Growers and research farms want one driverless machine that carries different task modules (sprayers, spreaders, samplers) over row crops, between trees and across snow-covered or rutted ground. Crops differ in row width and height, so a fixed chassis sits idle for most of the year. We need a battery-electric, wheel-legged carrier: a flat deck on four wheeled legs that adapts its stance in the field, keeps its deck level and travels sideways at the headland.

The maker builds farm and special vehicles. It has its own machining, welding, sheet-metal, painting and assembly shops. Outside suppliers cover castings, forgings, extrusions, mouldings, composites, gears, heat treatment and electronics.

| Need | Target or limit |
|---|---|
| Volume | 100 a year |
| Payload | 3,000 kg |
| Empty mass | 1,500 kg |
| Track, changed in the field | 1.1 to 1.7 m |
| Transport size | 1.8 m wide, 4.0 m long at most |
| Crop clearance under deck, raised | 950 mm |
| Module face above ground, lowered | 1.35 m at most |
| Height change at each wheel, laden | 250 mm |
| Sideways travel | at every track setting |
| Speed on level ground | 0.8 m/s |
| Short climbs, laden | 45% gradient |
| Power lost | holds height, and holds on that gradient |
| Work on one charge | 8 hours |
| Surroundings | −25 to 40 °C; rain, mud, snow, spray |
| Stopping | two channels, PL d to ISO 13849, buttons and radio |
| Module fixing (given) | eight M16: two rows 760 mm apart, at 230 and 690 mm each side of the middle |
| Module and charger supply (given) | 307 V DC nominal, 32 A |
| Cost to make | 90,000 dollars |

**Design reasoning**

**What one wheel must carry**

My tally of masses is 364 kg for the deck, 300 kg for the battery and 264 kg for each leg: 1,720 kg. That is over the limit, so I size for 4,720 kg laden and not for the hoped-for 4,500. Each wheel then carries 4,720 × 9.81 / 4 = 11.6 kN. On rutted ground four height-controlled legs can leave the machine standing on one diagonal, with 23.2 kN on each of two wheels. That case sizes the structure. It also picks the tyre: 2,360 kg on a wheel calls for a 26 × 9-14 rated at 2,400 kg.

On a 45% gradient the weight pulls back with 19.0 kN, and 5% rolling resistance adds 2.1 kN. Shared by four wheels of 330 mm radius, that is 1.74 kN·m each. A 22 N·m motor through a 100:1 hub reducer gives 1.95 kN·m after losses, at 26 rpm or 0.90 m/s.

**Track and height from the same corner**

Telescopic axles would keep the wheelbase constant. But each side needs 0.3 m of travel and about as much overlap, 0.6 m in all, where half the deck is only 0.43 m wide. The tubes would have to pass each other where the battery belongs, and slide in mud. I put each leg on an arm that swings about a vertical axis at the deck's corner. With 520 mm of reach and 5° to 125° from the deck's length, the track runs from 0.96 to 1.91 m. The price is that the wheelbase changes with it, between 1.24 and 2.88 m.

For height, a rising arm 0.5 m long would need 22.1 kN × 0.5 m = 11 kN·m on the diagonal, more than twice what the swing joint needs. A vertical slide needs only the 22.1 kN, so the wheel drive rides on a plate in a column, on two roller rails, with 300 mm of stroke.

Each corner thus swings, steers, lifts and drives. Cost decides the motors. Three sizes would mean 400 of each a year; one servo for swing, steering and lift means 1,200 alike, with one housing, brake, plug and spare. It gives 4.3 N·m, or 12 N·m for seconds, at 1,300 rpm, and the gearing does the rest:

- Swing: at rated torque the wheel pulls 5.9 kN at 500 mm from the swing axis, so 2.95 kN·m; at its 3 kN·m peak, 4.55 kN·m. A 1000:1 cycloidal reducer gives 3.15 and 5. Steered the other way about, the wheel has a lever of 540 mm and needs slightly more than the rating, so the controls must limit its pull there.
- Steering: turning a standing tyre at 0.7 friction takes about 0.65 kN·m. A 125:1 gearbox and a 24-tooth pinion on a 52-tooth slewing ring make 271:1 and give 1.02 kN·m. On a diagonal the need doubles and exceeds the 1.15 kN·m peak, so there the wheel must roll while it steers.
- Lift: two 22-to-53 gear stages and a ball screw of 10 mm lead give 13.4 kN continuously and 30 kN for seconds, at 37 mm/s. A stroke takes 8 s. A belt would be quieter, but a broken one would leave the load without the servo's brake. With steel gears the 8 N·m brake holds 8 × 5.80 × 2π / 0.01 = 29 kN before friction helps.

The tilting moment at the swing axis is (23.2 − 1.8) kN × 0.52 m = 11 kN·m. I do not leave that to the reducer's bearing alone. The arm's drum stands between two 20 mm plates of the frame, with the reducer on the lower and a needle bearing on a kingpin in the upper. Standing, the moment becomes a pair of forces of about 60 kN. With the deck raised, the wheel's peak pull can add 9.1 × 1.16 / 0.185 = 57 kN.

The wheel hub runs on two opposed 150 mm taper roller bearings round a hollow spindle, which holds the motor and the first two gear stages.

**Cables past a wheel that turns 270°**

The wheel's cable is 11 mm thick and needs a bend radius of 7.5 diameters, 82 mm, if it is to flex. The slewing ring's bore is 115 mm across, so no coil fits. A through-bore slip ring hangs there instead, and a post through it carries the steering angle to an encoder on the arm. Over the swing joint the cables arch in the open, and in the column the wheel's cable hangs in a rolling loop.

**A thin deck that must not twist**

Standing on a diagonal at full track twists the deck by 23.2 kN × 0.955 m = 22 kN·m. Open 4 mm channels have almost no torsional stiffness, so I close the frame to a box: a bonded aluminium belly plate below, and two bolted, dowelled steel crosses above, which come off for the battery. Over 860 × 340 mm the shear flow is 38 N/mm, under 10 MPa in the side beams and 0.4 MPa in their 93 mm bonded laps.

Left plain, the 6 mm strips beside the end frames' windows would see about 310 MPa on the steepest climb. A strap of 48 × 6 mm, welded behind each, raises their section modulus from 3.84 to 5.55 cm³, and the same load then gives 310 × 3.84 / 5.55 = 214 MPa.

The frame is S355, laser cut, folded and welded. Seats for kingpins and reducers are machined after welding, because weld distortion would put them out of line. Deck covers and shrouds are 5052 sheet: at 100 machines a year press tools would not pay. Arm root, arm and yoke are hollow, with bosses inside and drafted faces outside. Sand casting in A356 makes them with a pattern and a core at 400 a year each; die-casting tools cost too much at that number. Spindle and hub are ductile iron, which expands nearly as their steel bearings do. Carrier and head plate are milled 7075 plate. The motor, encoder and tower covers are moulded in ASA, in plain two-part tools.

Four 76.8 V, 140 Ah modules in series give 307 V and 43 kWh. They fill the middle of the deck; power electronics go in one nose, computer and controls in the other, with inverters in both. Bearings, reducers, rails, screws, brakes, slip rings and power units are bought.

**Building and mending it**

The frame is welded, machined and painted, then fitted with electrics, belly plate, battery and crosses. Servos and wheel drives are built on the bench, then the legs. Each leg slides between its two plates; the kingpin drops in from above and the reducer is bolted from below. Once its covers are off, a servo comes off its gearing whole, with four M5 screws and one plug. The deck must be propped before a lift servo comes off, as its brake holds that corner up. The swing servo's socket does not pass the needle bearing, so for that one the leg must leave the frame and the reducer the drum.

**Against the brief**

- Volume: the processes suit 100 a year.
- Payload: missed, and to be tested once mended. The lifts carry it; on a diagonal the tyres do so only with the payload centred. At peak wheel pull on a diagonal I estimate that the yoke passes yield at one spot and the column's web comes near it. Yoke and web need more metal, sized by a new stress calculation that also takes in the end frames' strapped strips, as stiffer strips draw more load, and tyres and rims a higher rating, for off-centre modules and because 80 kg more on the machine uses up the present one.
- Empty mass: missed, 1,720 kg estimated. The stronger parts that this list calls for will add to it, and I see no cheap way to save even the 220 kg: will the buyer accept the excess?
- Track: met, 0.96 to 1.91 m.
- Transport: met, 1.60 m wide and 3.54 m long with the arms at 5°.
- Crop clearance: met, 1,080 mm under the lashing eyes. With the deck lowered, the columns beside the wheels come down to 138 mm from the ground.
- Module face: met, 1.20 m lowered.
- Height change: met, 300 mm.
- Level deck: not shown. The stroke levels 11% along the 2.74 m wheelbase at 30°, and at 0.8 m/s the lifts follow only a 4.6% rise. Which slopes and ruts must be levelled is a question for the buyer.
- Sideways travel: met; ±135° of steering covers every arm angle.
- Speed: met by calculation, 0.90 m/s.
- Climbs: missed on a diagonal, where each wheel needs 21.1 × 0.33 / 2 = 3.5 kN·m against a peak of 3, so motor and hub reducer must grow. Otherwise to be tested. Torque suffices on firm ground while all four wheels grip alike; with the highest load allowed below, each lower wheel needs 2.7 kN·m at 0.7 friction, which the new drive must also sustain. The power units cool only through the frame, so the controls must derate them on long climbs. With the arms at 125° the wheelbase is only 1.24 m, and a centre of gravity above 0.62 / 0.45 = 1.38 m would tip the machine backwards, so it climbs with a longer wheelbase. The controls must refuse any slope, up, down or across, steeper than two thirds of the one that would tip the machine. They work it out from the arms' angles, from the lifts' heights, as a raised deck tips sooner, and from the module's mass and centre of gravity, which are entered when it is bolted on. With the arms at 30° this allows 45% up to a centre of gravity at 1.37 × 2 / 3 / 0.45 = 2.03 m.
- Holding: missed on a diagonal, otherwise to be tested. The lift brakes hold 29 kN against 22.1. The wheel brakes hold 4 × 2.3 / 0.33 = 28 kN against 19 with all four wheels gripping, but only 14 kN on a diagonal. There it would roll away: each wheel needs 19 × 0.33 / 2 = 3.1 kN·m, so a brake well above 31 N·m instead of 23, and a hub reducer to match. Swing reducers and legs must then be sized for the pull of that brake or of the new motor, whichever is greater, as both exceed the present motor's 9.1 kN, and the column must make room for them: the motor's cover now clears the web by only 1.5 mm.
- Eight hours: to be tested. The battery allows 5.4 kW on average. A module drawing its full 9.8 kW would alone empty it in 4.4 hours, so I need the modules' average draw from the buyer.
- Cold and wet: to be tested. The columns are open below, and the slip ring's ratings need its supplier's confirmation.
- Stopping: to be tested. Two channels, both buttons and the radio feed a PL d controller. The level of the whole chain, down to the brakes, has yet to be calculated.
- Module fixing and supply: met, with the eight M16 threads as given and a 32 A socket on the 307 V at each end. But aerials up to 430 mm high stand between the two rows and up to 590 mm beyond their front end. Do the buyer's modules leave room for them? If not, the aerials must move.
- Cost: not costed. The common servo, sand castings and folded sheet serve it, but parts and shop hours must be priced against the 90,000 dollars before release.

Two cable runs worry me. The loop in the column bends at 3.8 diameters and the arches over the drums at about 4, where 7.5 is right. They flex only when height or track changes, so I want a life test before the lifts are used for constant levelling. As the deck must keep level in the field, both runs must be split into thinner cables, in the column at most 42 / 7.5 = 5.6 mm thick.

The model below has none of these changes yet. Structure, tyres, wheel motors, brakes, reducers and cables must be settled before its release.

design.py (build123d, millimetres) builds the pieces and their assembly, and ends with product, the parts list, where each made piece names the folder of its shop programs. Its other words: bodies: what moves as one, the first standing still; joins: how the copies of a body hold; joints: a tree, each at 0 in the pose drawn; stops: copies that meet at the end of a range; couples: gears, screws, belts and cables; rolls: how it runs on the floor; springs: their two ends; cables: drawn only; order: each copy with the way it comes from, and how far; show: about six seconds of the product at work; along: threaded on before the wire is fixed; carries: the load of its use; yearly: how many are made in a year; spec: the ratings, loads, sizes and flows of such a product; drives: what moves each axis; tools: tool points with their payload. Part 1 of 5:

FILE: design.py
"""Wheel-legged all-terrain carrier: a flat deck on four corner legs, each of which swings, steers, lifts and drives."""

import math
from collections import namedtuple

from build123d import *


# ---------------------------------------------------------------- skeleton
DECK_TOP = 1350
SWING_X, SWING_Y = 920, 455  # swing axes, at the deck's corners
REACH = 520  # swing axis to steering axis
SPREAD = 30  # each arm from the deck's length
SPREAD_MIN, SPREAD_MAX = 5, 125  # a track of 0.96 to 1.91 m and a wheelbase of 1.24 to 2.88 m
STEER = 135  # to each side
SWING_OVERRUN, STEER_OVERRUN = 0.5, 5  # from each end of these ranges to its stop
LIFT = 150  # up and down
AXLE_Z = 330
DRAFT = 1.5
FACING, CAST_FILLET = 3, 3  # stock on the machined faces of castings, and the radius of their inside corners
BONDED, GROOVED, LOCATED = 0.015, 0.05, 0.08  # play a side: for retaining compound, in a milled groove and at a milled pilot

# ---------------------------------------------------------------- ways of building
PITCH = {3: 0.5, 4: 0.7, 5: 0.8, 6: 1, 8: 1.25, 10: 1.5, 12: 1.75, 16: 2, 18: 1.5, 25: 1.5}  # M18 x 1.5 wheel bolts, M25 x 1.5 sockets
CLEAR = {3: 3.4, 4: 4.5, 5: 5.5, 6: 6.6, 8: 9, 10: 11, 12: 13.5, 16: 17.5, 18: 19}
HEAD = {3: 5.5, 4: 7, 5: 8.5, 6: 10, 8: 13, 10: 16, 12: 18, 16: 24}
SUNK = {8: 18, 10: 22.5}  # countersinks for ISO 10642
REAMING = 0.3  # what a reamer takes off the diameter
PIN_PLAY = 0.5  # a blind hole that shuts a pin in is reamed so far past its end
UP, DOWN, FORE, AFT, OUT, IN = (0, 0, 1), (0, 0, -1), (1, 0, 0), (-1, 0, 0), (0, 1, 0), (0, -1, 0)
BASE = (Align.CENTER, Align.CENTER, Align.MIN)

# kind: drill, ream, tap (right through), blind (tapped, with its core hole below), pin (reamed, with its core hole below), point (ending in the drill's point) or flat (flat-bottomed)
Holes = namedtuple("Holes", "at way d depth kind", defaults=["drill"])
# A sheet's face: its outline runs anticlockwise. A flange stands on an edge of it; the flange's own x runs back along that edge from its middle, y away from the bend.
Panel = namedtuple("Panel", "outline holes windows flanges", defaults=[(), (), ()])
Flange = namedtuple("Flange", "start end angle panel")
Sheet = namedtuple("Sheet", "panel thickness plane radius", defaults=[0])


def sin(angle):
    return math.sin(math.radians(angle))


def cos(angle):
    return math.cos(math.radians(angle))


def tan(angle):
    return math.tan(math.radians(angle))


def circle_of(diameter, count, z, start=0, centre=(0, 0)):
    """Points evenly spaced on a bolt circle."""
    return [(centre[0] + diameter / 2 * cos(start + 360 * k / count), centre[1] + diameter / 2 * sin(start + 360 * k / count), z) for k in range(count)]


def shifted(points, way, by):
    return [tuple(p + w * by for p, w in zip(point, way)) for point in points]


def mirrored(half):
    """A whole outline from its half at +x."""
    return [*half, *[(-x, *rest) for x, *rest in reversed(half)]]


def oblong(x0, x1, y0, y1, radius=0):
    return [(x0, y0, radius), (x1, y0, radius), (x1, y1, radius), (x0, y1, radius)]


def outline(corners):
    """A face through corners (x, y) or (x, y, radius)."""
    face = Face(Wire.make_polygon([c[:2] for c in corners]))
    for x, y, radius in (c for c in corners if len(c) > 2 and c[2]):
        face = face.fillet_2d(radius, [face.vertices().sort_by_distance((x, y, 0))[0]])
    return face if face.normal_at().Z > 0 else -face


def chamfered(profile):
    """A profile's points, with each corner (r, z, size) broken by that size."""
    points = []
    for k, (r, z, *size) in enumerate(profile):
        for r1, z1, *_ in (profile[k - 1], profile[(k + 1) % len(profile)]) if size else ():
            share = size[0] / math.hypot(r1 - r, z1 - z)
            points.append((r + (r1 - r) * share, z + (z1 - z) * share))
        if not size:
            points.append((r, z))
    return points


def turned(profile):
    """A solid of revolution about z."""
    with BuildPart() as body:
        with BuildSketch(Plane.XZ):
            add(outline(chamfered(profile)))
        revolve(axis=Axis.Z)
    return body.part


def ring(bore, outside, low, high, edge=0):
    corner = (edge,) if edge else ()
    return turned([(bore / 2, low), (outside / 2, low, *corner), (outside / 2, high, *corner), (bore / 2, high)])


def core_hole(holes):
    """Diameter and full depth of the drill under a tap."""
    return round(holes.d - PITCH[holes.d] + 0.001, 1), holes.depth + 2 * PITCH[holes.d] * (holes.kind == "blind")


def drilled(*groups):
    """The room that groups of holes take."""
    rooms = []
    for holes in groups:
        profile = [(0, 0), (holes.d / 2, 0), (holes.d / 2, holes.depth), (0, holes.depth)]
        if holes.kind == "blind":
            d, depth = core_hole(holes)
            profile[3:] = [(d / 2, holes.depth), (d / 2, depth), (0, depth + d / 2 / tan(70))]
        if holes.kind == "pin":
            r, depth = (holes.d - REAMING) / 2, holes.depth + 0.5
            profile[3:] = [(r, holes.depth), (r, depth), (0, depth + r / tan(59))]
        if holes.kind == "point":
            profile[3] = (0, holes.depth + holes.d / 2 / tan(59))
        room = turned(profile)
        rooms += [Plane(point, z_dir=holes.way).location * room for point in holes.at]
    return rooms


def threads(*groups):
    """The tapped holes of a bought unit."""
    return [{"male": False, "d": h.d, "pitch": PITCH[h.d], "from": a, "to": b} for h in groups for a, b in zip(h.at, shifted(h.at, h.way, h.depth))]


def faceted(facets, inset=0):
    """A block cut to facets (point, heading, lean): the outward normal by its compass heading and its rise."""
    with BuildPart() as block:
        Box(3000, 3000, 3000)
        for point, heading, lean in facets:
            normal = Vector(cos(lean) * cos(heading), cos(lean) * sin(heading), sin(lean))
            split(bisect_by=Plane(Vector(point) - normal * inset, z_dir=normal), keep=Keep.BOTTOM)
    return block.part


def rounded(block, radius):
    """A block grown by a radius, which rounds all its edges."""
    return block.solid().offset_3d([], radius, kind=Kind.ARC)


def softened(solid, radius):
    """A body with its outside edges above z = 0 rounded."""
    sides = {}
    for face in solid.faces():
        for edge in face.edges():
            sides.setdefault(edge, []).append(face.normal_at(edge @ 0.5))
    sharp = {edge: normals for edge, normals in sides.items() if len(normals) == 2 and normals[0].get_angle(normals[1]) > 15 and (edge @ 0.5).Z > 1}
    return solid.fillet(radius, [edge for edge, (a, b) in sharp.items() if not solid.is_inside(edge @ 0.5 + (a - b).normalized() * 0.3)])


def both_y(*facets):
    return [*facets, *[((x, -y, z), -heading, lean) for (x, y, z), heading, lean in facets]]


def both_x(*facets):
    return [*facets, *[((-x, y, z), 180 - heading, lean) for (x, y, z), heading, lean in facets]]


def drafted(point, heading):
    """A wall that leans in above and below the parting through that point."""
    return [(point, heading, DRAFT), (point, heading, -DRAFT)]


def between(low, high):
    return [((0, 0, low), 0, -90), ((0, 0, high), 0, 90)]


def boss(x, y, radius, root, tip):
    """A round boss with draft, from its root to its tip, where it has that radius."""
    return Pos(x, y) * turned([(0, root), (radius + abs(tip - root) * tan(2), root), (radius, tip), (0, tip)])


def blank(panel):
    """One face of a sheet, with its holes and windows."""
    with BuildSketch() as face:
        add(outline(panel.outline))
        for x, y, d in panel.holes:
            with Locations((x, y)):
                Circle(d / 2, mode=Mode.SUBTRACT)
        for window in panel.windows:
            add(outline(window), mode=Mode.SUBTRACT)
    return face.sketch


def edge_plane(flange):
    """The plane of a flange before it is bent, at the start of its bend."""
    start, end = Vector(flange.start), Vector(flange.end)
    return Plane((start + end) / 2, x_dir=start - end, z_dir=UP)


def leaves(panel, thickness, radius, at):
    """The flat faces and the bends of a folded sheet."""
    solids = [at * Solid.extrude(blank(panel).face(), (0, 0, thickness))]
    for flange in panel.flanges:
        root, half = at * edge_plane(flange).location, math.dist(flange.start, flange.end) / 2
        height = thickness + radius if flange.angle > 0 else -radius
        edge = Face(Wire.make_polygon([(-half, 0, 0), (half, 0, 0), (half, 0, thickness), (-half, 0, thickness)]))
        solids.append(root * Solid.revolve(edge, abs(flange.angle), Axis((0, 0, height), FORE if flange.angle > 0 else AFT)))
        solids += leaves(flange.panel, thickness, radius, root * Pos(0, 0, height) * Rot(flange.angle, 0, 0) * Pos(0, 0, -height))
    return solids


def folded(sheet):
    """A sheet cut and bent; its underside lies on its plane."""
    with BuildPart() as part:
        add(leaves(sheet.panel, sheet.thickness, sheet.radius, sheet.plane.location))
    return part.part


def lip(start, end, angle, length, holes=(), flanges=()):
    """A plain flange as long as its edge."""
    half = math.dist(start, end) / 2
    return Flange(start, end, angle, Panel(oblong(-half, half, 0, length), holes, (), flanges))


def plate(panel, thickness, plane, *holes):
    """A flat plate with drilled holes."""
    with BuildPart() as part:
        extrude(plane * blank(panel), thickness)
        if holes:
            add(drilled(*holes), mode=Mode.SUBTRACT)
    return part.part


def bar(long_x, long_y, high, *holes):
    """A flat bar whose top lies on z = 0."""
    return plate(Panel(oblong(-long_x / 2, long_x / 2, -long_y / 2, long_y / 2)), high, Plane.XY.offset(-high), *holes)


def turned_and_drilled(profile, *holes):
    with BuildPart() as part:
        add(turned(profile))
        add(drilled(*holes), mode=Mode.SUBTRACT)
    return part.part


def involute_wheel(module, teeth, backlash):
    """The face of a 20 degree spur wheel, with a tooth on +x."""
    pitch = module * teeth / 2
    base, tip, root = pitch * cos(20), pitch + module, pitch - 1.25 * module

    def roll(r):
        angle = math.acos(base / r)
        return math.degrees(math.tan(angle) - angle)

    def point(r, tooth, side, flare=0):
        angle = 360 * tooth / teeth + side * (90 / teeth - math.degrees(backlash / 2 / pitch - flare * module / r) + roll(pitch) - roll(max(r, low)))
        return r * cos(angle), r * sin(angle)

    low = max(base, root + module / 2)  # below this lies the fillet that the hob leaves
    radii = [low + (tip - low) * k / 4 for k in range(5)]
    with BuildSketch() as wheel:
        with BuildLine():
            for k in range(teeth):
                for side in (-1, 1):
                    Spline([point(r, k, side) for r in radii])
                    ThreePointArc(point(low, k, side), point(root + 0.14 * module, k, side, 0.125), point(root, k, side, 0.37))
                Line(point(tip, k, -1), point(tip, k, 1))
                Line(point(root, k, 1, 0.37), point(root, k + 1, -1, 0.37))
        make_face()
    return wheel.sketch


# ---------------------------------------------------------------- standard parts
Key = namedtuple("Key", "shaft width height length seat")  # DIN 6885 A; seat: its depth in the shaft
MOTOR_KEY, SCREW_KEY = Key(19, 6, 6, 18, 3.5), Key(17, 5, 5, 22, 3)


def make_key(key):
    """It lies along z, as seated at +x of its shaft."""
    with BuildPart() as part:
        with BuildSketch(Plane.YZ.offset(key.shaft / 2 - key.seat)):
            SlotOverall(key.length, key.width, rotation=90)
        extrude(amount=key.height)
    return part.part


def keyway_top(key):
    return key.shaft / 2 - key.seat + key.height + 0.3


def keyed_bore(key, low, high):
    with BuildPart() as room:
        with Locations((0, 0, low)):
            Cylinder(key.shaft / 2, high - low, align=BASE)
            Box(keyway_top(key), key.width, high - low, align=(Align.MIN, Align.CENTER, Align.MIN))
    return room.part


def socket_screw(head, d, length, across):
    with BuildPart() as screw:
        add(turned([(0, -length), (d / 2, -length, d / 10), *head]))
        with BuildSketch(Plane.XY.offset(head[-1][1])):
            RegularPolygon(across / 2, 6, major_radius=False)
        extrude(amount=-0.4 * d, mode=Mode.SUBTRACT)
    return screw.part


def make_cap_screw(d, length):
    return socket_screw([(d / 2, 0), (HEAD[d] / 2, 0), (HEAD[d] / 2, d), (0, d)], d, length, 0.8 * d)


def make_button_screw(d, length):
    r = 0.95 * d if d < 6 else 0.875 * d
    return socket_screw([(d / 2, 0), (r, 0), (r, 0.1 * d), (0.8 * r, 0.35 * d), (0.45 * r, 0.55 * d), (0, 0.55 * d)], d, length, 0.6 * d)


def make_sunk_screw(d, length):
    return socket_screw([(d / 2, -0.62 * d), (1.12 * d, 0), (0, 0)], d, length, 0.6 * d)


def make_set_screw(d, length):
    return socket_screw([(d / 2, 0), (0, 0)], d, length, 0.5 * d)


def make_hex_bolt(d, length):
    with BuildPart() as bolt:
        with BuildSketch():
            RegularPolygon(0.75 * d, 6, major_radius=False)
        extrude(amount=0.625 * d)
        add(turned([(0, -length), (d / 2, -length, d / 10), (d / 2, 0), (0, 0)]))
    return bolt.part


def make_dowel(d, length):
    """Ground to m6."""
    return ring(0, d + 0.015, 0, length, 1)


def make_spring_dowel(d, length, wall=2.5, taper=2.2, slot=1.4):
    """ISO 8752, about its middle, as it sits in its hole; its slot faces -y."""
    with BuildPart() as pin:
        Cylinder(d / 2, length)
        chamfer(pin.edges().filter_by(GeomType.CIRCLE), taper, wall / 2)
        Cylinder(d / 2 - wall, length, mode=Mode.SUBTRACT)
        with Locations((0, -d / 2)):
            Box(slot, d, length, mode=Mode.SUBTRACT)
    return pin.part


def make_diamond_pin(d, length, shank):
    """Above its round shank, ground to p6, it bears on two lands only, so it clocks a piece and leaves it free along x, toward the round dowel."""
    land, reach = d / 8, d * tan(30) / 2
    with BuildPart() as pin:
        add(ring(0, d + 0.025, 0, length, 1))
        with BuildSketch(Plane.XY.offset(shank)):
            Circle(d)
            add(outline(mirrored([(land, -d / 2), (land + reach, 0), (land, d / 2)])), mode=Mode.SUBTRACT)
        extrude(amount=length - shank, mode=Mode.SUBTRACT)
        add(ring(d - 0.02, 2 * d, shank, length), mode=Mode.SUBTRACT)
    return pin.part


Bearing = namedtuple("Bearing", "bore outside width race")  # race: where the two rings meet
B6003, B6004, B6205, NA4826 = Bearing(17, 35, 10, 22.8), Bearing(20, 42, 12, 27), Bearing(25, 52, 15, 33.6), Bearing(130, 165, 35, 145)
WAVE_ROOM = 2  # behind the floating outer ring of each motor


def ball_track(bearing, play=0):
    r, w = bearing.race / 2 + play, bearing.width
    return [(r, 0), (r, w / 4), (r + 1.5, 0.4 * w), (r + 1.5, 0.6 * w), (r, 0.75 * w), (r, w)]


def make_inner_ring(bearing):
    return turned([(bearing.bore / 2, 0), *ball_track(bearing), (bearing.bore / 2, bearing.width)])


def make_outer_ring(bearing):
    return turned([*ball_track(bearing, 0.03), (bearing.outside / 2, bearing.width, 0.3), (bearing.outside / 2, 0, 0.3)])


def make_wave_washer(bearing, bore, thick):
    """4 high when free; it preloads a motor's two bearings."""
    r = bearing.outside / 2
    wave = [(r * k / 2, (WAVE_ROOM + 0.2 - thick) * (k % 2) - 0.1) for k in range(-2, 3)]
    with BuildPart() as washer:
        extrude(Plane.XZ * outline(wave + [(x, z + thick) for x, z in reversed(wave)]), r, both=True)
        add(ring(bore, bearing.outside - 0.4, -1, WAVE_ROOM + 1), mode=Mode.INTERSECT)
    return washer.part


def make_circlip(groove, outside, thick):
    with BuildPart() as clip:
        add(ring(groove, outside, 0, thick))
        Box(outside, 3, 3 * thick, align=(Align.MIN, Align.CENTER, Align.CENTER), mode=Mode.SUBTRACT)
    return clip.part


Socket = namedtuple("Socket", "thread stub barrel proud plug")  # a motor's screw-in socket; the nut of its plug screws onto its barrel
SOCKET_COLLAR = 6


def make_motor_socket(socket):
    stub, r = socket.thread / 2, socket.barrel / 2
    return turned([(0, -socket.stub), (stub, -socket.stub, 1), (stub, 0), (r + 1, 0), (r + 1, SOCKET_COLLAR), (r, SOCKET_COLLAR), (r, socket.proud, 0.5), (0, socket.proud)])


def plug_body(socket, back, long):
    r, nut, low, high = socket.barrel / 2, socket.plug / 2, SOCKET_COLLAR, socket.proud + 1
    return turned([(0, high), (r, high), (r, low), (nut, low, 1), (nut, high + 2, 1), (back / 2, high + 2), (back / 2, long, 2), (0, long)])


Bush = namedtuple("Bush", "hole long leads")  # a rubber cable bush; leads: x, y and diameter of each way through it


def make_bush(bush):
    """Its collar stands on z = 0; its body is a little larger than its hole."""
    r = bush.hole / 2
    profile = [(0, -bush.long), (r + 0.25, -bush.long, 0.5), (r + 0.25, 0), (r + 2, 0), (r + 2, 2, 0.5), (0, 2)]
    return turned_and_drilled(profile, *[Holes([(x, y, 2)], DOWN, d, bush.long + 2) for x, y, d in bush.leads])


TRUNK, POWER, FEED, TRACTION, HYBRID, SIGNAL, EARTH, LEAD = 16, 13, 12, 11, 8, 6, 4, 3  # diameters of the cables
SEAL_W = 6  # of the foam seals; each is squeezed by a third, down to washers under its cover's screws


def band(face, inside, outside=0):
    """The strip that lies so far inside and outside a face's edge."""
    with BuildSketch() as strip:
        add(face)
        if outside:
            offset(amount=outside, kind=Kind.INTERSECTION)
        offset(face, -inside, kind=Kind.INTERSECTION, mode=Mode.SUBTRACT)
    return strip.sketch


def make_foam_seal(face, gap, plane=Plane.XY):
    """As thick as it is when free."""
    with BuildPart() as seal:
        extrude(plane * band(face, SEAL_W), 1.5 * gap)
    return seal.part


# ---------------------------------------------------------------- joint servo: swing, steering and lift share it; its mounting face is z = 0
Motor = namedtuple("Motor", "outside gap bore low stack winding")  # a frameless motor; low: where its stack begins
Brake = namedtuple("Brake", "outside length circle screw")
SERVO_MOTOR, SERVO_BRAKE = Motor(115, 87, 72, 22.5, 25, 6.5), Brake(103, 42.8, 90, 5)
SERVO_D, SERVO_PILOT, SERVO_CASE, SERVO_BACK, SERVO_WALL = 134, 60, 64, 76, 14
SERVO_STUB, SERVO_FRONT_BEARING, SERVO_REAR_BEARING = 47, 2, 60
SERVO_KEYS = (-30, SERVO_BACK + 10)
SERVO_LEAD_Z, SERVO_SOCKET, ELBOW, OUTLET = 52, Socket(18, 9, 22, 20, 30), 30, 38  # its plug is angled
SERVO_TIES = 125  # circle of the four screws that hold plate, housing and mount together
BRAKE_HUB, BRAKE_DISC = 30, 7
MAGNET_D, MAGNET_H, ENCODER_EARS, ENCODER_GAP = 12, 5, 46, 1
SERVO_TOP = SERVO_BACK + SERVO_BRAKE.length
SERVO_END = SERVO_TOP - ENCODER_GAP - MAGNET_H
SEAT = SERVO_MOTOR.outside / 2 + 0.025  # the stator is bonded
SERVO_SEAT, SERVO_JOURNAL, STUB = B6004.outside / 2 + BONDED, B6004.bore / 2 + 0.005, MOTOR_KEY.shaft / 2 - BONDED  # the journals are k5

HOUSING_OUTSIDE = [(SERVO_PILOT / 2 - 0.02, -3, 0.5), (SERVO_PILOT / 2 - 0.02, 0), (SERVO_D / 2, 0, 0.5), (SERVO_D / 2, SERVO_CASE, 0.5)]
HOUSING_INSIDE = [(SEAT, SERVO_CASE, 0.5), (SEAT, SERVO_MOTOR.low), (SEAT - 1.8, SERVO_MOTOR.low), (SEAT - 1.8, SERVO_WALL), (SERVO_SEAT, SERVO_WALL, 0.5),
                  (SERVO_SEAT, SERVO_FRONT_BEARING), (18, SERVO_FRONT_BEARING), (18, -3)]
HOUSING_HOLES = [Holes(circle_of(SERVO_TIES, 4, SERVO_CASE, 45), DOWN, CLEAR[5], SERVO_CASE), Holes([(-SERVO_D / 2, 0, SERVO_LEAD_Z)], FORE, SERVO_SOCKET.thread, 12, "tap")]

END_PLATE_OUTSIDE = [(SEAT - 0.05, SERVO_REAR_BEARING, 0.5), (SEAT - 0.05, SERVO_CASE), (SERVO_D / 2, SERVO_CASE, 0.5), (SERVO_D / 2, SERVO_BACK, 0.5)]
SERVO_WAVE = SERVO_REAR_BEARING + B6004.width
END_PLATE_INSIDE = [(17.5, SERVO_BACK), (17.5, SERVO_WAVE + WAVE_ROOM), (SERVO_SEAT, SERVO_WAVE + WAVE_ROOM), (SERVO_SEAT, SERVO_REAR_BEARING, 0.5)]
SERVO_WAY = -53  # the leads of brake and encoder pass the end plate here
END_PLATE_POCKET, END_PLATE_RIB, END_PLATE_FLOOR = (25, 55), 12, 6  # three pockets between these radii lighten it; the brake's screws stand in the ribs
END_PLATE_HOLES = [Holes(circle_of(SERVO_TIES, 4, SERVO_BACK, 45), DOWN, CLEAR[5], SERVO_BACK - SERVO_CASE),
                   Holes(circle_of(SERVO_BRAKE.circle, 3, SERVO_BACK, 90), DOWN, 5, SERVO_BACK - SERVO_REAR_BEARING, "tap"), Holes([(SERVO_WAY, 0, SERVO_BACK)], DOWN, 11, SERVO_BACK - SERVO_REAR_BEARING)]

DRUM = SERVO_MOTOR.bore / 2 - BONDED
SERVO_SHAFT = [(STUB, -SERVO_STUB, 0.5), (STUB, -1), (SERVO_JOURNAL, 0), (SERVO_JOURNAL, SERVO_WALL), (12.5, SERVO_WALL), (12.5, 17.5), (37.5, 17.5, 0.5), (37.5, SERVO_MOTOR.low - 2),
               (DRUM, SERVO_MOTOR.low - 2), (DRUM, 49.5, 0.5), (12.5, 49.5), (12.5, SERVO_REAR_BEARING), (SERVO_JOURNAL, SERVO_REAR_BEARING), (SERVO_JOURNAL, 74), (STUB, 75), (STUB, SERVO_END, 0.5)]
DRUM_HOLES = Holes(circle_of(48, 6, 49.5), DOWN, 16, 32)  # they lighten the rotor


def make_servo_housing():
    return turned_and_drilled(HOUSING_OUTSIDE + HOUSING_INSIDE, *HOUSING_HOLES)


def end_plate_pockets():
    with BuildSketch() as pockets:
        Circle(END_PLATE_POCKET[1])
        Circle(END_PLATE_POCKET[0], mode=Mode.SUBTRACT)
        with PolarLocations(SERVO_BRAKE.circle / 2, 3, 90):
            Rectangle(SERVO_BRAKE.circle / 2, END_PLATE_RIB, mode=Mode.SUBTRACT)
        fillet(pockets.vertices(), 9)
    return pockets.sketch


def make_servo_end_plate():
    with BuildPart() as end_plate:
        add(turned_and_drilled(END_PLATE_OUTSIDE + END_PLATE_INSIDE, *END_PLATE_HOLES))
        extrude(Plane.XY.offset(SERVO_REAR_BEARING) * end_plate_pockets(), SERVO_BACK - END_PLATE_FLOOR - SERVO_REAR_BEARING, mode=Mode.SUBTRACT)
    return end_plate.part


def keyed_shaft(profile, keys, key=MOTOR_KEY):
    with BuildPart() as shaft:
        add(turned([(0, profile[0][1]), *profile, (0, profile[-1][1])]))
        with Locations(*[(0, 0, z) for z in keys]):
            add(make_key(key), mode=Mode.SUBTRACT)
    return shaft.part


def make_servo_shaft():
    with BuildPart() as shaft:
        add(keyed_shaft(SERVO_SHAFT, SERVO_KEYS))
        add(drilled(DRUM_HOLES), mode=Mode.SUBTRACT)
    return shaft.part


def make_servo_plug():
    """Its cable leaves along x."""
    with BuildPart() as plug:
        add(plug_body(SERVO_SOCKET, 24, ELBOW + 12))
        add(Plane((0, 0, ELBOW), z_dir=FORE).location * ring(0, 16, 0, OUTLET, 1.5))
    return plug.part


CAP_LOW, CAP_R, CAP_WALL = SERVO_CASE + 2, SERVO_D / 2 - 0.2, 1.5


def make_servo_cap():
    """Stretched over the lift servo's end plate, it shuts in brake and encoder."""
    top = SERVO_TOP + 12
    return turned([(CAP_R, CAP_LOW), (CAP_R + CAP_WALL, CAP_LOW), (CAP_R + CAP_WALL, top + CAP_WALL, 5), (0, top + CAP_WALL), (0, top), (CAP_R, top, 4)])


def make_cap_clamp():
    return ring(2 * (CAP_R + CAP_WALL) - 0.2, 2 * (CAP_R + CAP_WALL) + 1, CAP_LOW + 1.5, CAP_LOW + 8.5)


def make_stator(motor):
    """The lamination stack with its two end windings."""
    r, gap, low, high = motor.outside / 2, motor.gap / 2, motor.low, motor.low + motor.stack
    return turned([(gap, low), (gap + 1.3, low), (gap + 1.3, low - motor.winding, 2), (r - 2.8, low - motor.winding, 2), (r - 2.8, low), (r, low),
                   (r, high), (r - 2.8, high), (r - 2.8, high + motor.winding, 2), (gap + 1.3, high + motor.winding, 2), (gap + 1.3, high), (gap, high)])


def make_rotor(motor):
    return ring(motor.bore, motor.gap - 1.2, motor.low - 2, motor.low + motor.stack + 2)


def encoder_taps(z):
    return Holes(circle_of(ENCODER_EARS, 2, z, 90), DOWN, 3, 7, "blind")


def make_brake_body(brake):
    """Coil body and armature plate, on three sleeves round the friction disc."""
    with BuildPart() as body:
        add(ring(BRAKE_HUB + 1, brake.outside, BRAKE_DISC, brake.length, 1))
        with Locations(*circle_of(brake.circle, 3, 0, 90)):
            Cylinder(brake.screw - 0.5, BRAKE_DISC, align=BASE)
        add(drilled(Holes(circle_of(brake.circle, 3, 0, 90), UP, brake.screw + 0.3, brake.length), encoder_taps(brake.length)), mode=Mode.SUBTRACT)
    return body.part


def make_brake_disc(brake):
    with BuildPart() as disc:
        Cylinder(brake.circle / 2 - brake.screw - 0.5, BRAKE_DISC - 0.05, align=BASE)
        Cylinder(BRAKE_HUB / 2, 20, align=BASE)
        add(keyed_bore(MOTOR_KEY, 0, 20), mode=Mode.SUBTRACT)
    return disc.part


def make_encoder():
    with BuildPart() as head:
        with BuildSketch():
            SlotCenterToCenter(ENCODER_EARS, 9, rotation=90)
        extrude(amount=3)
        add(ring(0, 36, 0, 9, 0.5))
        add(drilled(Holes(encoder_taps(0).at, UP, CLEAR[3], 3)), mode=Mode.SUBTRACT)
    return head.part


def servo_taps(z, way):
    return Holes(circle_of(SERVO_TIES, 4, z, 45), way, 5, 11, "blind")


INPUT_LIP = 14  # each reducer's case keeps its input when the motor is drawn off


def make_input_sleeve():
    """A reducer's input, which takes a motor's keyed shaft below the mounting face."""
    with BuildPart() as sleeve:
        add(ring(0, 34, -SERVO_STUB - 4, -5, 0.5))
        add(keyed_bore(MOTOR_KEY, -SERVO_STUB - 1, -5), mode=Mode.SUBTRACT)
    return sleeve.part


def input_room(z):
    """Where a reducer's case takes its input and a servo's pilot."""
    return [(0, z - SERVO_STUB - 4.1), (17.05, z - SERVO_STUB - 4.1), (17.05, z - 4.9), (INPUT_LIP, z - 4.9), (INPUT_LIP, z - 4), (SERVO_PILOT / 2, z - 4), (SERVO_PILOT / 2, z - 0.5), (SERVO_PILOT / 2 + 0.5, z)]


# ---------------------------------------------------------------- swing joint: origin on its axis at floor level, x along the arm
FOOT_Z, CROWN_Z, JAW = 995, 1214, 20  # the frame's two plates below and above the drum
DRUM_R, DRUM_LOW, DRUM_HIGH, ROOT_PARTING = 125, 1046, 1206, 1125
DRUM_BAND, BAND_HALF = 3, 18  # a raised band round the drum
COLLAR_D, COLLAR_TOP = 180, CROWN_Z - 2  # it carries the seal over the needle bearing
ROOT_FACE, ROOT_FLANGE, ROOT_HALF, ROOT_NECK, ROOT_LOW, ROOT_HIGH = 160, 30, 160, 112, 1050, 1200
SWING_RATIO, SWING_PILOT, SWING_STAGE, SWING_INPUT_Z = 1000, 194, 1066, 1084  # cycloidal reducer with a spur input stage
KINGPIN_Z, KINGPIN_PILOT, KINGPIN_D, KINGPIN_CIRCLE = 1172, 150, 200, 178
FOOT_TOP, CROWN_TOP = FOOT_Z + JAW, CROWN_Z + JAW
CASE_SCREWS = circle_of(224, 8, DRUM_LOW, 22.5)
OUTPUT_D, FOOT_SINK = 170, 1  # the reducer's output stands in a recess of the foot plate
FOOT_SEAT, FOOT_GRIP = FOOT_TOP - FOOT_SINK, JAW - 2 * FOOT_SINK
OUTPUT_TAPS, OUTPUT_DOWELS = Holes(circle_of(130, 8, FOOT_SEAT, 22.5), UP, 12, 22, "blind"), Holes(circle_of(130, 2, FOOT_SEAT), UP, 20, 22.5, "ream")
ROOT_BOLTS = [(ROOT_FACE, y, z) for y in (-140, 140) for z in (1072, 1125, 1178)]
ROOT_DOWELS = [(ROOT_FACE, y, z) for y, z in ((-140, 1151.5), (140, 1098.5))]
ROOT_PIN_LONG, ROOT_PIN_SEAT = 28, 14  # a round dowel and a diamond pin, pressed home in blind holes of the root
BOLT_GRIP, ROOT_WASHER_T = ROOT_FLANGE - 2, 2.5
ROOT_HOLES = dict(case=Holes(CASE_SCREWS, UP, 12, 27, "blind"), bolts=Holes(ROOT_BOLTS, AFT, CLEAR[16], ROOT_FLANGE), dowels=Holes(ROOT_DOWELS, AFT, 12, ROOT_PIN_SEAT, "pin"))
ROOT_TOOLING = [Holes(circle_of(220, 4, z)[1:], way, d, depth, kind) for z, way, d, depth, kind in  # the casting is screwed to the mill's table through these
                ((DRUM_HIGH, DOWN, 14, 110, "point"), (DRUM_LOW - FACING, UP, 14, 10, "point"), (DRUM_LOW + 7, UP, 7, 45, "drill"))]
EAR_BACK, EAR_END = ROOT_FACE - BOLT_GRIP, 126  # the bolts' washers lie on the milled backs of the flange
ROOT_SEATS = [Holes([(0, 0, DRUM_LOW)], UP, SWING_PILOT, 44, "flat"), Holes([(0, 0, COLLAR_TOP)], DOWN, NA4826.outside - 0.08, COLLAR_TOP - KINGPIN_Z, "flat")]
# Swung out, the buffer on the flange's horn lands squarely on the deck's side; swung in, two on the neck land on a post of the frame
SWING_STOPS, DECK_SIDE = (SPREAD_MIN - SWING_OVERRUN, SPREAD_MAX + SWING_OVERRUN), 452
BUFFER_D, BUFFER_LONG, BUFFER_DROP, HORN_LEVER, HORN_TIP, NECK_LEVER = 50, 15, 47, 232, 197, 85
BUFFER_PROUD = BUFFER_LONG - (BUFFER_DROP - BUFFER_D / 2) * tan(DRAFT)  # beyond its seat's line on the parting
HORN_HEADING = 270 - SWING_STOPS[1]
HORN = tuple((Rot(0, 0, HORN_HEADING) * Pos(SWING_Y - DECK_SIDE - BUFFER_PROUD, -HORN_LEVER, ROOT_PARTING)).position)


def buffer_hole(side, point, heading, rise, depth, kind):
    """In a wall with draft, so far above the parting."""
    x, y, z = shifted([point], (cos(heading), sin(heading), 0), -abs(rise) * tan(DRAFT))[0]
    return Holes([(x, side * y, z + rise)], (-cos(DRAFT) * cos(heading), -side * cos(DRAFT) * sin(heading), -math.copysign(sin(DRAFT), rise)), 10, depth, kind)


BUFFER_HOLES = {hand: [buffer_hole(hand, HORN, HORN_HEADING, -BUFFER_DROP, 22, "tap"),
                       *[buffer_hole(-hand, (NECK_LEVER, ROOT_NECK, ROOT_PARTING), 90, rise, 15, "blind") for rise in (-BUFFER_DROP, BUFFER_DROP)]] for hand in (1, -1)}


def root_body(stock=0):
    """Drum, collar, neck, flange and horns, with draft from the parting."""
    low, high = DRUM_LOW - stock, DRUM_HIGH
    face = drafted((ROOT_FACE + stock + 2.5, 0, ROOT_PARTING), 0) if stock else [((ROOT_FACE, 0, 0), 0, 0)]
    with BuildPart() as body:
        add(turned([(0, low), (DRUM_R - (ROOT_PARTING - low) * tan(DRAFT), low), (DRUM_R, ROOT_PARTING), (DRUM_R - (high - ROOT_PARTING) * tan(DRAFT), high), (0, high)]))
        add(turned([(0, ROOT_PARTING - BAND_HALF), *[(DRUM_R + DRUM_BAND - abs(z) * tan(DRAFT), ROOT_PARTING + z) for z in (-BAND_HALF, 0, BAND_HALF)], (0, ROOT_PARTING + BAND_HALF)]))
        add(boss(0, 0, COLLAR_D / 2, high, COLLAR_TOP))
        horn = faceted([*between(ROOT_LOW, ROOT_PARTING + 4), *face, *drafted(HORN, HORN_HEADING), *drafted((0, HORN_TIP, ROOT_PARTING), 90), ((0, ROOT_HALF - 2.5, 0), -90, 0)])
        add([horn, mirror(horn, Plane.XZ, mode=Mode.PRIVATE)])
        for back, half in ((0, ROOT_NECK), (ROOT_FACE - ROOT_FLANGE - 2, ROOT_HALF)):
            add(faceted([*between(ROOT_LOW, ROOT_HIGH), *face, *drafted((back, 0, ROOT_PARTING), 180), *both_y(*drafted((0, half, ROOT_PARTING), 90))]))
    return body.part


def root_core():
    """The room for the servo, and the window by which its cables reach the arm"""
    room, neck = SWING_PILOT / 2 - FACING, NA4826.outside / 2 - 6.5
    with BuildPart() as core:
        add(turned([(0, DRUM_LOW - 40), (room - 1, DRUM_LOW - 40), (room, DRUM_LOW - FACING), (room, 1150), (neck, 1166), (neck, COLLAR_TOP), (neck - 1, COLLAR_TOP + 40), (0, COLLAR_TOP + 40)]))
        extrude(Plane.YZ * outline(mirrored([(78, 1084, 14), (80, ROOT_PARTING), (78, 1164, 14)])), ROOT_FACE + 40)
    return core.part


def make_arm_root():
    with BuildPart() as root:
        add(root_body())
        add(root_core(), mode=Mode.SUBTRACT)
        add(drilled(*ROOT_SEATS, *ROOT_HOLES.values(), *ROOT_TOOLING, *BUFFER_HOLES[1], *BUFFER_HOLES[-1]), mode=Mode.SUBTRACT)
        with BuildSketch(Plane.XY.offset(ROOT_LOW)):
            with Locations(*[(EAR_BACK - 10, side * (EAR_END + 25)) for side in (-1, 1)]):
                SlotCenterToCenter(50, 20, rotation=90)
        extrude(amount=ROOT_HIGH - ROOT_LOW, mode=Mode.SUBTRACT)
    return root.part


def make_swing_seal():
    """A V-ring, stretched onto the collar; its lip presses on the crown plate."""
    r, back = COLLAR_D / 2 - 0.2, DRUM_HIGH + 5
    return turned([(r, DRUM_HIGH), (r + 6.5, DRUM_HIGH), (r + 6.5, back), (r + 3, back), (r + 6.5, CROWN_Z + 0.3), (r + 4.5, CROWN_Z + 0.3), (r, back + 0.5)])


KINGPIN_TOP, KINGPIN_SEAT = CROWN_TOP + 12, NA4826.bore / 2 + 0.05  # s6, as light metal needs in frost
KINGPIN_OUTSIDE = [(KINGPIN_SEAT, KINGPIN_Z, 1), (KINGPIN_SEAT, KINGPIN_Z + NA4826.width), (71, KINGPIN_Z + NA4826.width), (71, CROWN_Z - 4),
                   (KINGPIN_PILOT / 2 - 0.03, CROWN_Z - 4, 1), (KINGPIN_PILOT / 2 - 0.03, CROWN_TOP), (KINGPIN_D / 2, CROWN_TOP, 0.5), (KINGPIN_D / 2, KINGPIN_TOP, 2)]
KINGPIN_INSIDE = [(0, KINGPIN_TOP), (0, CROWN_TOP), (58, CROWN_TOP), (58, KINGPIN_Z, 0.5)]  # hollow, round the servo's brake
KINGPIN_HOLES = Holes(circle_of(KINGPIN_CIRCLE, 6, KINGPIN_TOP), DOWN, CLEAR[10], KINGPIN_TOP - CROWN_TOP)


def make_kingpin():
    return turned_and_drilled(KINGPIN_OUTSIDE + KINGPIN_INSIDE, KINGPIN_HOLES)


CASE_LOW, CASE_SINK = FOOT_TOP + 7, 12


def make_swing_reducer_case():
    profile = [(85.1, CASE_LOW), (DRUM_R + 3, CASE_LOW, 1.5), (DRUM_R + 3, DRUM_LOW, 1.5), (SWING_PILOT / 2 - LOCATED, DRUM_LOW), (SWING_PILOT / 2 - LOCATED, SWING_INPUT_Z, 1),
               *input_room(SWING_INPUT_Z)[:1:-1], (17.05, SWING_STAGE + 0.1), (85.1, SWING_STAGE + 0.1)]
    return turned_and_drilled(profile, Holes(CASE_SCREWS, DOWN, CLEAR[12], DRUM_LOW - CASE_LOW), Holes(circle_of(224, 8, CASE_LOW, 22.5), UP, 20, CASE_SINK), servo_taps(SWING_INPUT_Z, DOWN))


def make_swing_reducer_output():
    floor = SWING_INPUT_Z - SERVO_STUB - 4.1
    return turned_and_drilled([(0, FOOT_SEAT), (OUTPUT_D / 2, FOOT_SEAT, 0.3), (OUTPUT_D / 2, SWING_STAGE), (17.05, SWING_STAGE), (17.05, floor), (0, floor)], OUTPUT_TAPS, OUTPUT_DOWELS)


# ---------------------------------------------------------------- arm and steering gear, in the swing joint's coordinates
ARM_LOW, ARM_CREASE, ARM_TOP, ARM_NOSE, ARM_WALL = 995, 1090, 1205, 710, 8
ARM_SIDES = [(ROOT_FACE, 176, 86.5), (REACH, 153, 80)]  # where each flank begins, its half width there, and its heading
ARM_UNDER, ARM_FLOOR, ARM_ROOF, ARM_PAD = 1048, 1070, 1195, 1187  # inside the casting
ARM_PILLARS = [(REACH + 5, y) for y in (-100, 100)]  # they tie the ring's seat to the roof
MODULE, RING_TEETH, PINION_TEETH, STEER_REDUCTION = 5, 52, 24, 125
PINION_X = REACH - MODULE * (RING_TEETH + PINION_TEETH) / 2
SKIRT_BACK = PINION_X - 80
RING_LOW, TEETH_LOW, RING_HIGH, RING_SEAT = 994, 1000, 1036, 1042
RING_BORE, RING_RACE, RING_PILOT, RING_SINK = 115, 180, 244, 13
GEARHEAD_D, GEARHEAD_NOSE, GEARHEAD_FLANGE, GEARHEAD_PAD = 126, 110, 12, 70
TOWER_X, TOWER_LONG, TOWER_WIDE, TOWER_HIGH, COVER_WALL, COVER_EDGE, EAR, COVER_GAP = 310, 196, 166, 180, 3, 4.5, 4, 2
DOME_R, DOME_HIGH = 40, 22
POST_D, POST_BUSH_D, POST_BUSH_LONG = 12, 14, 20
ENTRIES, ENTRY_D = [(236, y, ARM_TOP) for y in (-122, 122)], 44  # the harnesses enter the arm here, and the servos' plugs pass
TRUNK_BUSH, TRACTION_BUSH = [Bush(ENTRY_D, ARM_TOP - ARM_PAD, [(0, 0, d)]) for d in (TRUNK, TRACTION)]
SWING_WAY = 62  # the swing servo's lead passes the root face so far from the middle
INNER_RING_SCREWS = circle_of(140, 16, RING_SEAT, 11.25)
OUTER_RING_TAPS = Holes(circle_of(218, 12, RING_LOW, 15), UP, 12, 24, "blind")
DOG_IN, DOG_OUT, DOG_T, DOG_HALF = 98.5, 123, 10, (180 - STEER - STEER_OVERRUN) / 2  # a dog on the gear ring meets a lug of the same angle under the arm
DOG_TAPS = Holes([circle_of(DOG_IN + DOG_OUT, 1, RING_HIGH, angle)[0] for angle in (-11, 0, 11)], DOWN, 8, 11, "blind")
DOG_HOLES = Holes(shifted(DOG_TAPS.at, UP, DOG_T), DOWN, CLEAR[8], DOG_T)
# A slip ring round the encoder post takes the wheel's and the lift's circuits across the steering joint; it hangs in a neck of the arm, inside the slewing ring
SLIP_BORE, SLIP_D, SLIP_LONG, SLIP_HUB, SLIP_FLANGE, SLIP_FLANGE_T, SLIP_PLAY = 20, 70, 150, 56, 96, 6, 0.25
SLIP_LOW, SLIP_SEAT, SLIP_NECK_TOP = 985, 1012, 1060
SLIP_TOP, GLAND_D, GLAND_H, CASE_GLAND, ROTOR_GLAND = SLIP_LOW + SLIP_LONG, 16, 5, 25, 19  # two cables leave each end, so far from the axis
SLIP_TAPS = Holes(circle_of(83, 4, SLIP_SEAT), UP, 5, 12, "blind")
DRIVER_R, DRIVER_D, DRIVER_LONG, FORK_HALF, FORK_T, FORK_PLAY = 68, 8, 28, 8, 3, 0.2  # a pin in the yoke turns its rotor by a fork
GEARHEAD_SCREWS = [(x, y, ARM_TOP) for x in (-53, 53) for y in (-53, 53)]
TOWER_SCREWS = [(x, y, 0) for x in (-30, 60) for y in (-TOWER_WIDE / 2 - 8, TOWER_WIDE / 2 + 8)]
DOME_SCREWS = [(0, y, 0) for y in (-DOME_R - 8, DOME_R + 8)]


def flank(x):
    """The arm's half width at its crease."""
    return min(half - (x - start) / tan(heading) for start, half, heading in ARM_SIDES)


ARM_HOLES = dict(
    ring=Holes(shifted(INNER_RING_SCREWS, FORE, REACH), UP, 12, ARM_FLOOR - RING_SEAT, "tap"),
    slip_ring=SLIP_TAPS._replace(at=shifted(SLIP_TAPS.at, FORE, REACH)), neck_drain=Holes([(REACH + SLIP_FLANGE / 2 + 4, 0, RING_SEAT)], UP, 5, SLIP_NECK_TOP - RING_SEAT),
    bolts=Holes(ROOT_BOLTS, FORE, 16, 32, "blind"), dowels=Holes(ROOT_DOWELS, FORE, 12, ROOT_PIN_LONG - ROOT_PIN_SEAT + PIN_PLAY, "pin"), window=Holes([(ROOT_FACE, SWING_WAY, SWING_INPUT_Z + SERVO_LEAD_Z)], FORE, 40, 20),
    gearhead=Holes(shifted(GEARHEAD_SCREWS, FORE, PINION_X), DOWN, 8, ARM_TOP - ARM_PAD, "tap"),
    tower=Holes([(TOWER_X + x, y, ARM_TOP) for x, y, _ in TOWER_SCREWS], DOWN, 5, ARM_TOP - ARM_PAD, "tap"),
    dome=Holes([(REACH, y, ARM_TOP) for _, y, _ in DOME_SCREWS], DOWN, 5, ARM_TOP - ARM_ROOF, "tap"),
    encoder=Holes(shifted(encoder_taps(ARM_TOP).at, FORE, REACH), DOWN, 3, ARM_TOP - ARM_ROOF, "tap"),
    post=Holes([(REACH, 0, ARM_TOP)], DOWN, POST_BUSH_D, ARM_TOP - ARM_ROOF, "ream"), encoder_lead=Holes([(REACH - 29, 0, ARM_TOP)], DOWN, 8, ARM_TOP - ARM_ROOF),
    drains=Holes([(TOWER_X + x, y, ARM_UNDER) for x, y, _ in TOWER_SCREWS], UP, 7, ARM_FLOOR - ARM_UNDER))
ARM_HOLES["guard"] = Holes([(x, side * (flank(x) - 6.7), ARM_LOW) for x in (280, 440, 620) for side in (-1, 1)], UP, 4, 11, "blind")
RING_RECESS = Holes([(REACH, 0, RING_SEAT - 3)], UP, RING_RACE, 3, "flat")  # round the slip ring's neck
ARM_SEATS = dict(slip_ring=Holes([(REACH, 0, SLIP_SEAT)], UP, SLIP_D + 2 * SLIP_PLAY, SLIP_NECK_TOP - SLIP_SEAT, "flat"), nose=Holes([(PINION_X, 0, ARM_UNDER)], UP, GEARHEAD_NOSE, ARM_FLOOR - ARM_UNDER, "flat"),
                 gearhead=Holes([(PINION_X, 0, ARM_TOP)], DOWN, GEARHEAD_D + 1, ARM_TOP - ARM_PAD, "flat"),
                 entries=Holes(ENTRIES, DOWN, ENTRY_D, ARM_TOP - ARM_PAD, "flat"), tower_lead=Holes([(240, 0, ARM_TOP)], DOWN, 40, ARM_TOP - ARM_PAD, "flat"))


def arm_facets(stock=0):
    face = drafted((ROOT_FACE - stock - 3, 0, ARM_CREASE), 180) if stock else [((ROOT_FACE, 0, 0), 180, 0)]
    flanks = [facet for x, half, heading in ARM_SIDES for facet in (*drafted((x, half, ARM_CREASE), heading), ((x, half - 14, ARM_TOP), heading, 45))]
    bevels = [((ARM_NOSE, flank(ARM_NOSE) - 18, ARM_CREASE), heading, lean) for heading, lean in ((51, 33), (42, -8))]
    return [*between(ARM_LOW, ARM_TOP), *face, *both_y(*flanks, *bevels), ((ARM_NOSE, 0, ARM_CREASE), 0, 52), ((ARM_NOSE, 0, ARM_CREASE), 0, -23), ((ROOT_FACE, 0, 1045), 180, -58)]


def arm_body(stock=0):
    """The faceted outside, with a skirt round the steering gear."""
    skirt = both_y(*[((x, half - 11, ARM_LOW), heading, DRAFT) for x, half, heading in ARM_SIDES])
    with BuildPart() as body:
        add(faceted(arm_facets(stock)))
        add(faceted([*between(ARM_LOW - 1, ARM_UNDER), *skirt, ((REACH + 142, 0, ARM_LOW), 0, DRAFT), ((SKIRT_BACK, 0, ARM_LOW), 180, DRAFT)]), mode=Mode.SUBTRACT)
        add(boss(REACH, 0, DOG_IN - 1.5, ARM_UNDER, RING_SEAT - 3))
        add(boss(REACH, 0, SLIP_FLANGE / 2 + 2, ARM_UNDER, SLIP_SEAT - stock))
        add(faceted([*between(RING_HIGH + 2, ARM_UNDER + 1), *both_y(((REACH, 0, RING_HIGH + DOG_T), 90 - DOG_HALF, -DRAFT)),
                     ((REACH - RING_RACE / 2 - 0.8, 0, ARM_UNDER), 0, -DRAFT), ((REACH - DOG_OUT + 3, 0, ARM_UNDER), 180, -DRAFT)]))
        if stock:
            extrude(Plane((PINION_X, 0, ARM_TOP)) * outline(oblong(-GEARHEAD_PAD, GEARHEAD_PAD, -GEARHEAD_PAD, GEARHEAD_PAD, 12)), stock, taper=10)
    return body.part

def arm_core():
    """The hollow, with its three mouths"""
    with BuildPart() as core:
        for room in (between(ARM_FLOOR - ARM_WALL, ARM_ROOF + ARM_WALL), [*between(ARM_LOW, ARM_CREASE), ((SKIRT_BACK - 2, 0, 0), 0, 0)]):  # over the steering gear, and the well behind it
            add(rounded(faceted([*arm_facets(), *room, ((ROOT_FACE + 12, 0, 0), 180, 0)], ARM_WALL + CAST_FILLET), CAST_FILLET))
        with Locations((ROOT_FACE, 0, ARM_PAD)):
            Box(255, 400, 20, align=(Align.MIN, Align.CENTER, Align.MIN), mode=Mode.SUBTRACT)  # under the tower
        with Locations((ROOT_FACE, -150, ARM_LOW), (ROOT_FACE, 150, ARM_LOW)):
            Box(42, 56, ARM_TOP - ARM_LOW, align=(Align.MIN, Align.CENTER, Align.MIN), mode=Mode.SUBTRACT)  # behind the bolts
        add([boss(*at, 20, ARM_TOP, ARM_UNDER) for at in ARM_PILLARS], mode=Mode.SUBTRACT)
        add([boss(REACH, 0, 56, ARM_CREASE, SLIP_NECK_TOP), boss(REACH, 0, SLIP_D / 2 - 5, ARM_CREASE, ARM_LOW)])
        add([boss(PINION_X, 0, GEARHEAD_NOSE / 2 - 5, ARM_CREASE, ARM_LOW + 10), boss(PINION_X, 0, GEARHEAD_D / 2 - 5, ARM_PAD - 5, ARM_TOP + 40)])
    return core.part


def make_arm():
    with BuildPart() as arm:
        add(arm_body())
        add(arm_core(), mode=Mode.SUBTRACT)
        add(Pos(REACH, 0) * ring(SLIP_FLANGE, RING_RECESS.d, SLIP_SEAT, RING_SEAT), mode=Mode.SUBTRACT)
        for holes in (*ARM_SEATS.values(), *ARM_HOLES.values()):
            add(drilled(holes), mode=Mode.SUBTRACT)
    return arm.part


SKIN = 2  # aluminium sheet of the shrouds, guards and side panels
GEAR_GUARD_SIDE = [(x, flank(x) - 2.5) for x in (SKIRT_BACK - 8, REACH - 8, REACH + 149)]
GEAR_GUARD = Panel([(x, -y) for x, y in GEAR_GUARD_SIDE] + GEAR_GUARD_SIDE[::-1], [(REACH, 0, 260), (PINION_X, 0, 62), *[(x, y, CLEAR[4]) for x, y, _ in ARM_HOLES["guard"].at]])
GEAR_GUARD_PLANE = Plane.XY.offset(ARM_LOW - SKIN)


def make_gear_guard():
    """Closes the skirt under the steering gear"""
    return plate(GEAR_GUARD, SKIN, GEAR_GUARD_PLANE)


def octagon(half, low, high, low_corner, high_corner):
    return mirrored([(half - low_corner, low), (half, low + low_corner), (half, high - high_corner), (half - high_corner, high)])


def walls_on(rim, lean):
    return [((*a, 0), math.degrees(math.atan2(b[1] - a[1], b[0] - a[0])) - 90, lean) for a, b in zip(rim, rim[1:] + rim[:1])]


TOWER_RIM = octagon(TOWER_LONG / 2, -TOWER_WIDE / 2, TOWER_WIDE / 2, 12, 12)


def tower_body(inset=0):
    x, y = TOWER_LONG / 2, TOWER_WIDE / 2
    bevels = [*both_y(((0, y - 18, TOWER_HIGH), 90, 45)), ((x - 18, 0, TOWER_HIGH), 0, 45), ((50 - x, 0, TOWER_HIGH), 180, 32)]
    return softened(faceted([*between(-2 * inset, TOWER_HIGH), *walls_on(TOWER_RIM, 2), *bevels], inset).solid(), COVER_EDGE - inset)


def dome_body(inset=0):
    with BuildPart() as dome:
        with BuildSketch(Plane.XZ):
            add(outline([(0, -inset), (DOME_R - inset + inset * tan(15), -inset), (DOME_R - inset - (DOME_HIGH - inset) * tan(15), DOME_HIGH - inset, 14 - inset), (0, DOME_HIGH - inset)]))
        revolve(axis=Axis.Z)
    return dome.part


def eared(body, screws):
    """A cover's outside, with an ear for each screw."""
    with BuildPart() as cover:
        add(body)
        for x, y, _ in screws:
            with BuildSketch():
                with Locations((x, y - math.copysign(5, y))):
                    SlotCenterToCenter(10, 16, rotation=90)
            extrude(amount=EAR, taper=2)
    return cover.part


def ear_holes(screws):
    return [boss(x, y, CLEAR[5] / 2, EAR, 0) for x, y, _ in screws]


def moulded_cover(body, screws):
    with BuildPart() as cover:
        add(eared(body(), screws))
        add([body(COVER_WALL), *ear_holes(screws)], mode=Mode.SUBTRACT)
    return cover.part


def make_tower_cap():
    return moulded_cover(tower_body, TOWER_SCREWS)


def make_encoder_dome():
    return moulded_cover(dome_body, DOME_SCREWS)


def make_tower_gasket():
    return make_foam_seal(outline(TOWER_RIM), COVER_GAP)


def make_dome_gasket():
    return make_foam_seal(Face(Wire.make_circle(DOME_R)), COVER_GAP)


def make_buffer():
    return turned([(0, -12), (5, -12, 0.8), (5, 0), (BUFFER_D / 2, 0), (BUFFER_D / 2, BUFFER_LONG, 6), (0, BUFFER_LONG)])


def dog_face():
    with BuildSketch() as sector:
        Circle(DOG_OUT)
        Circle(DOG_IN, mode=Mode.SUBTRACT)
        add(outline([(0, 0), *[(2 * DOG_OUT, side * 2 * DOG_OUT * tan(DOG_HALF)) for side in (-1, 1)]]), mode=Mode.INTERSECT)
    return sector.face()


def make_steering_dog():
    with BuildPart() as dog:
        extrude(Plane.XY.offset(RING_HIGH) * dog_face(), DOG_T)
        with Locations(*DOG_HOLES.at):
            CounterSinkHole(DOG_HOLES.d / 2, SUNK[8] / 2, DOG_T, 90)
    return dog.part


def make_slewing_inner_ring():
    low = TEETH_LOW + 2
    return turned_and_drilled([(RING_BORE / 2, low), (RING_RACE / 2 - LOCATED, low), (RING_RACE / 2 - LOCATED, RING_SEAT, 0.5), (RING_BORE / 2, RING_SEAT)],
                              Holes(INNER_RING_SCREWS, DOWN, CLEAR[12], RING_SEAT - low), Holes(shifted(INNER_RING_SCREWS, DOWN, RING_SEAT - low), UP, 20, RING_SINK))


def make_slewing_gear_ring():
    with BuildPart() as gear:
        extrude(Plane.XY.offset(TEETH_LOW) * involute_wheel(MODULE, RING_TEETH, 0.2), RING_HIGH - TEETH_LOW)
        add(ring(0, RING_PILOT - 2 * LOCATED, RING_LOW, TEETH_LOW))
        add([ring(0, RING_RACE - 0.06, RING_LOW, RING_HIGH), *drilled(OUTER_RING_TAPS, DOG_TAPS)], mode=Mode.SUBTRACT)
    return gear.part


def slip_drum(low, play=0):
    """The slip ring's hub, and its tracks, brushes and bearings as one drum"""
    hub, tracks, first, last = SLIP_HUB / 2 + play, SLIP_HUB / 2 + 1.5 + play, SLIP_SEAT - play, SLIP_TOP - SLIP_FLANGE_T + play
    return [(hub, low), (hub, first), (tracks, first), (tracks, last), (SLIP_BORE / 2, last)]


def make_slip_ring_case():
    low = SLIP_SEAT - SLIP_FLANGE_T
    outside = [(SLIP_BORE / 2, SLIP_TOP), (SLIP_D / 2, SLIP_TOP, 1), (SLIP_D / 2, SLIP_SEAT), (SLIP_FLANGE / 2, SLIP_SEAT), (SLIP_FLANGE / 2, low, 0.5)]
    with BuildPart() as case:
        add(turned_and_drilled(slip_drum(low, 0.05) + outside, Holes(SLIP_TAPS.at, DOWN, CLEAR[5], SLIP_FLANGE_T)))
        with Locations(*circle_of(2 * CASE_GLAND, 2, SLIP_TOP, 90)):
            Cylinder(GLAND_D / 2, GLAND_H, align=BASE)
    return case.part
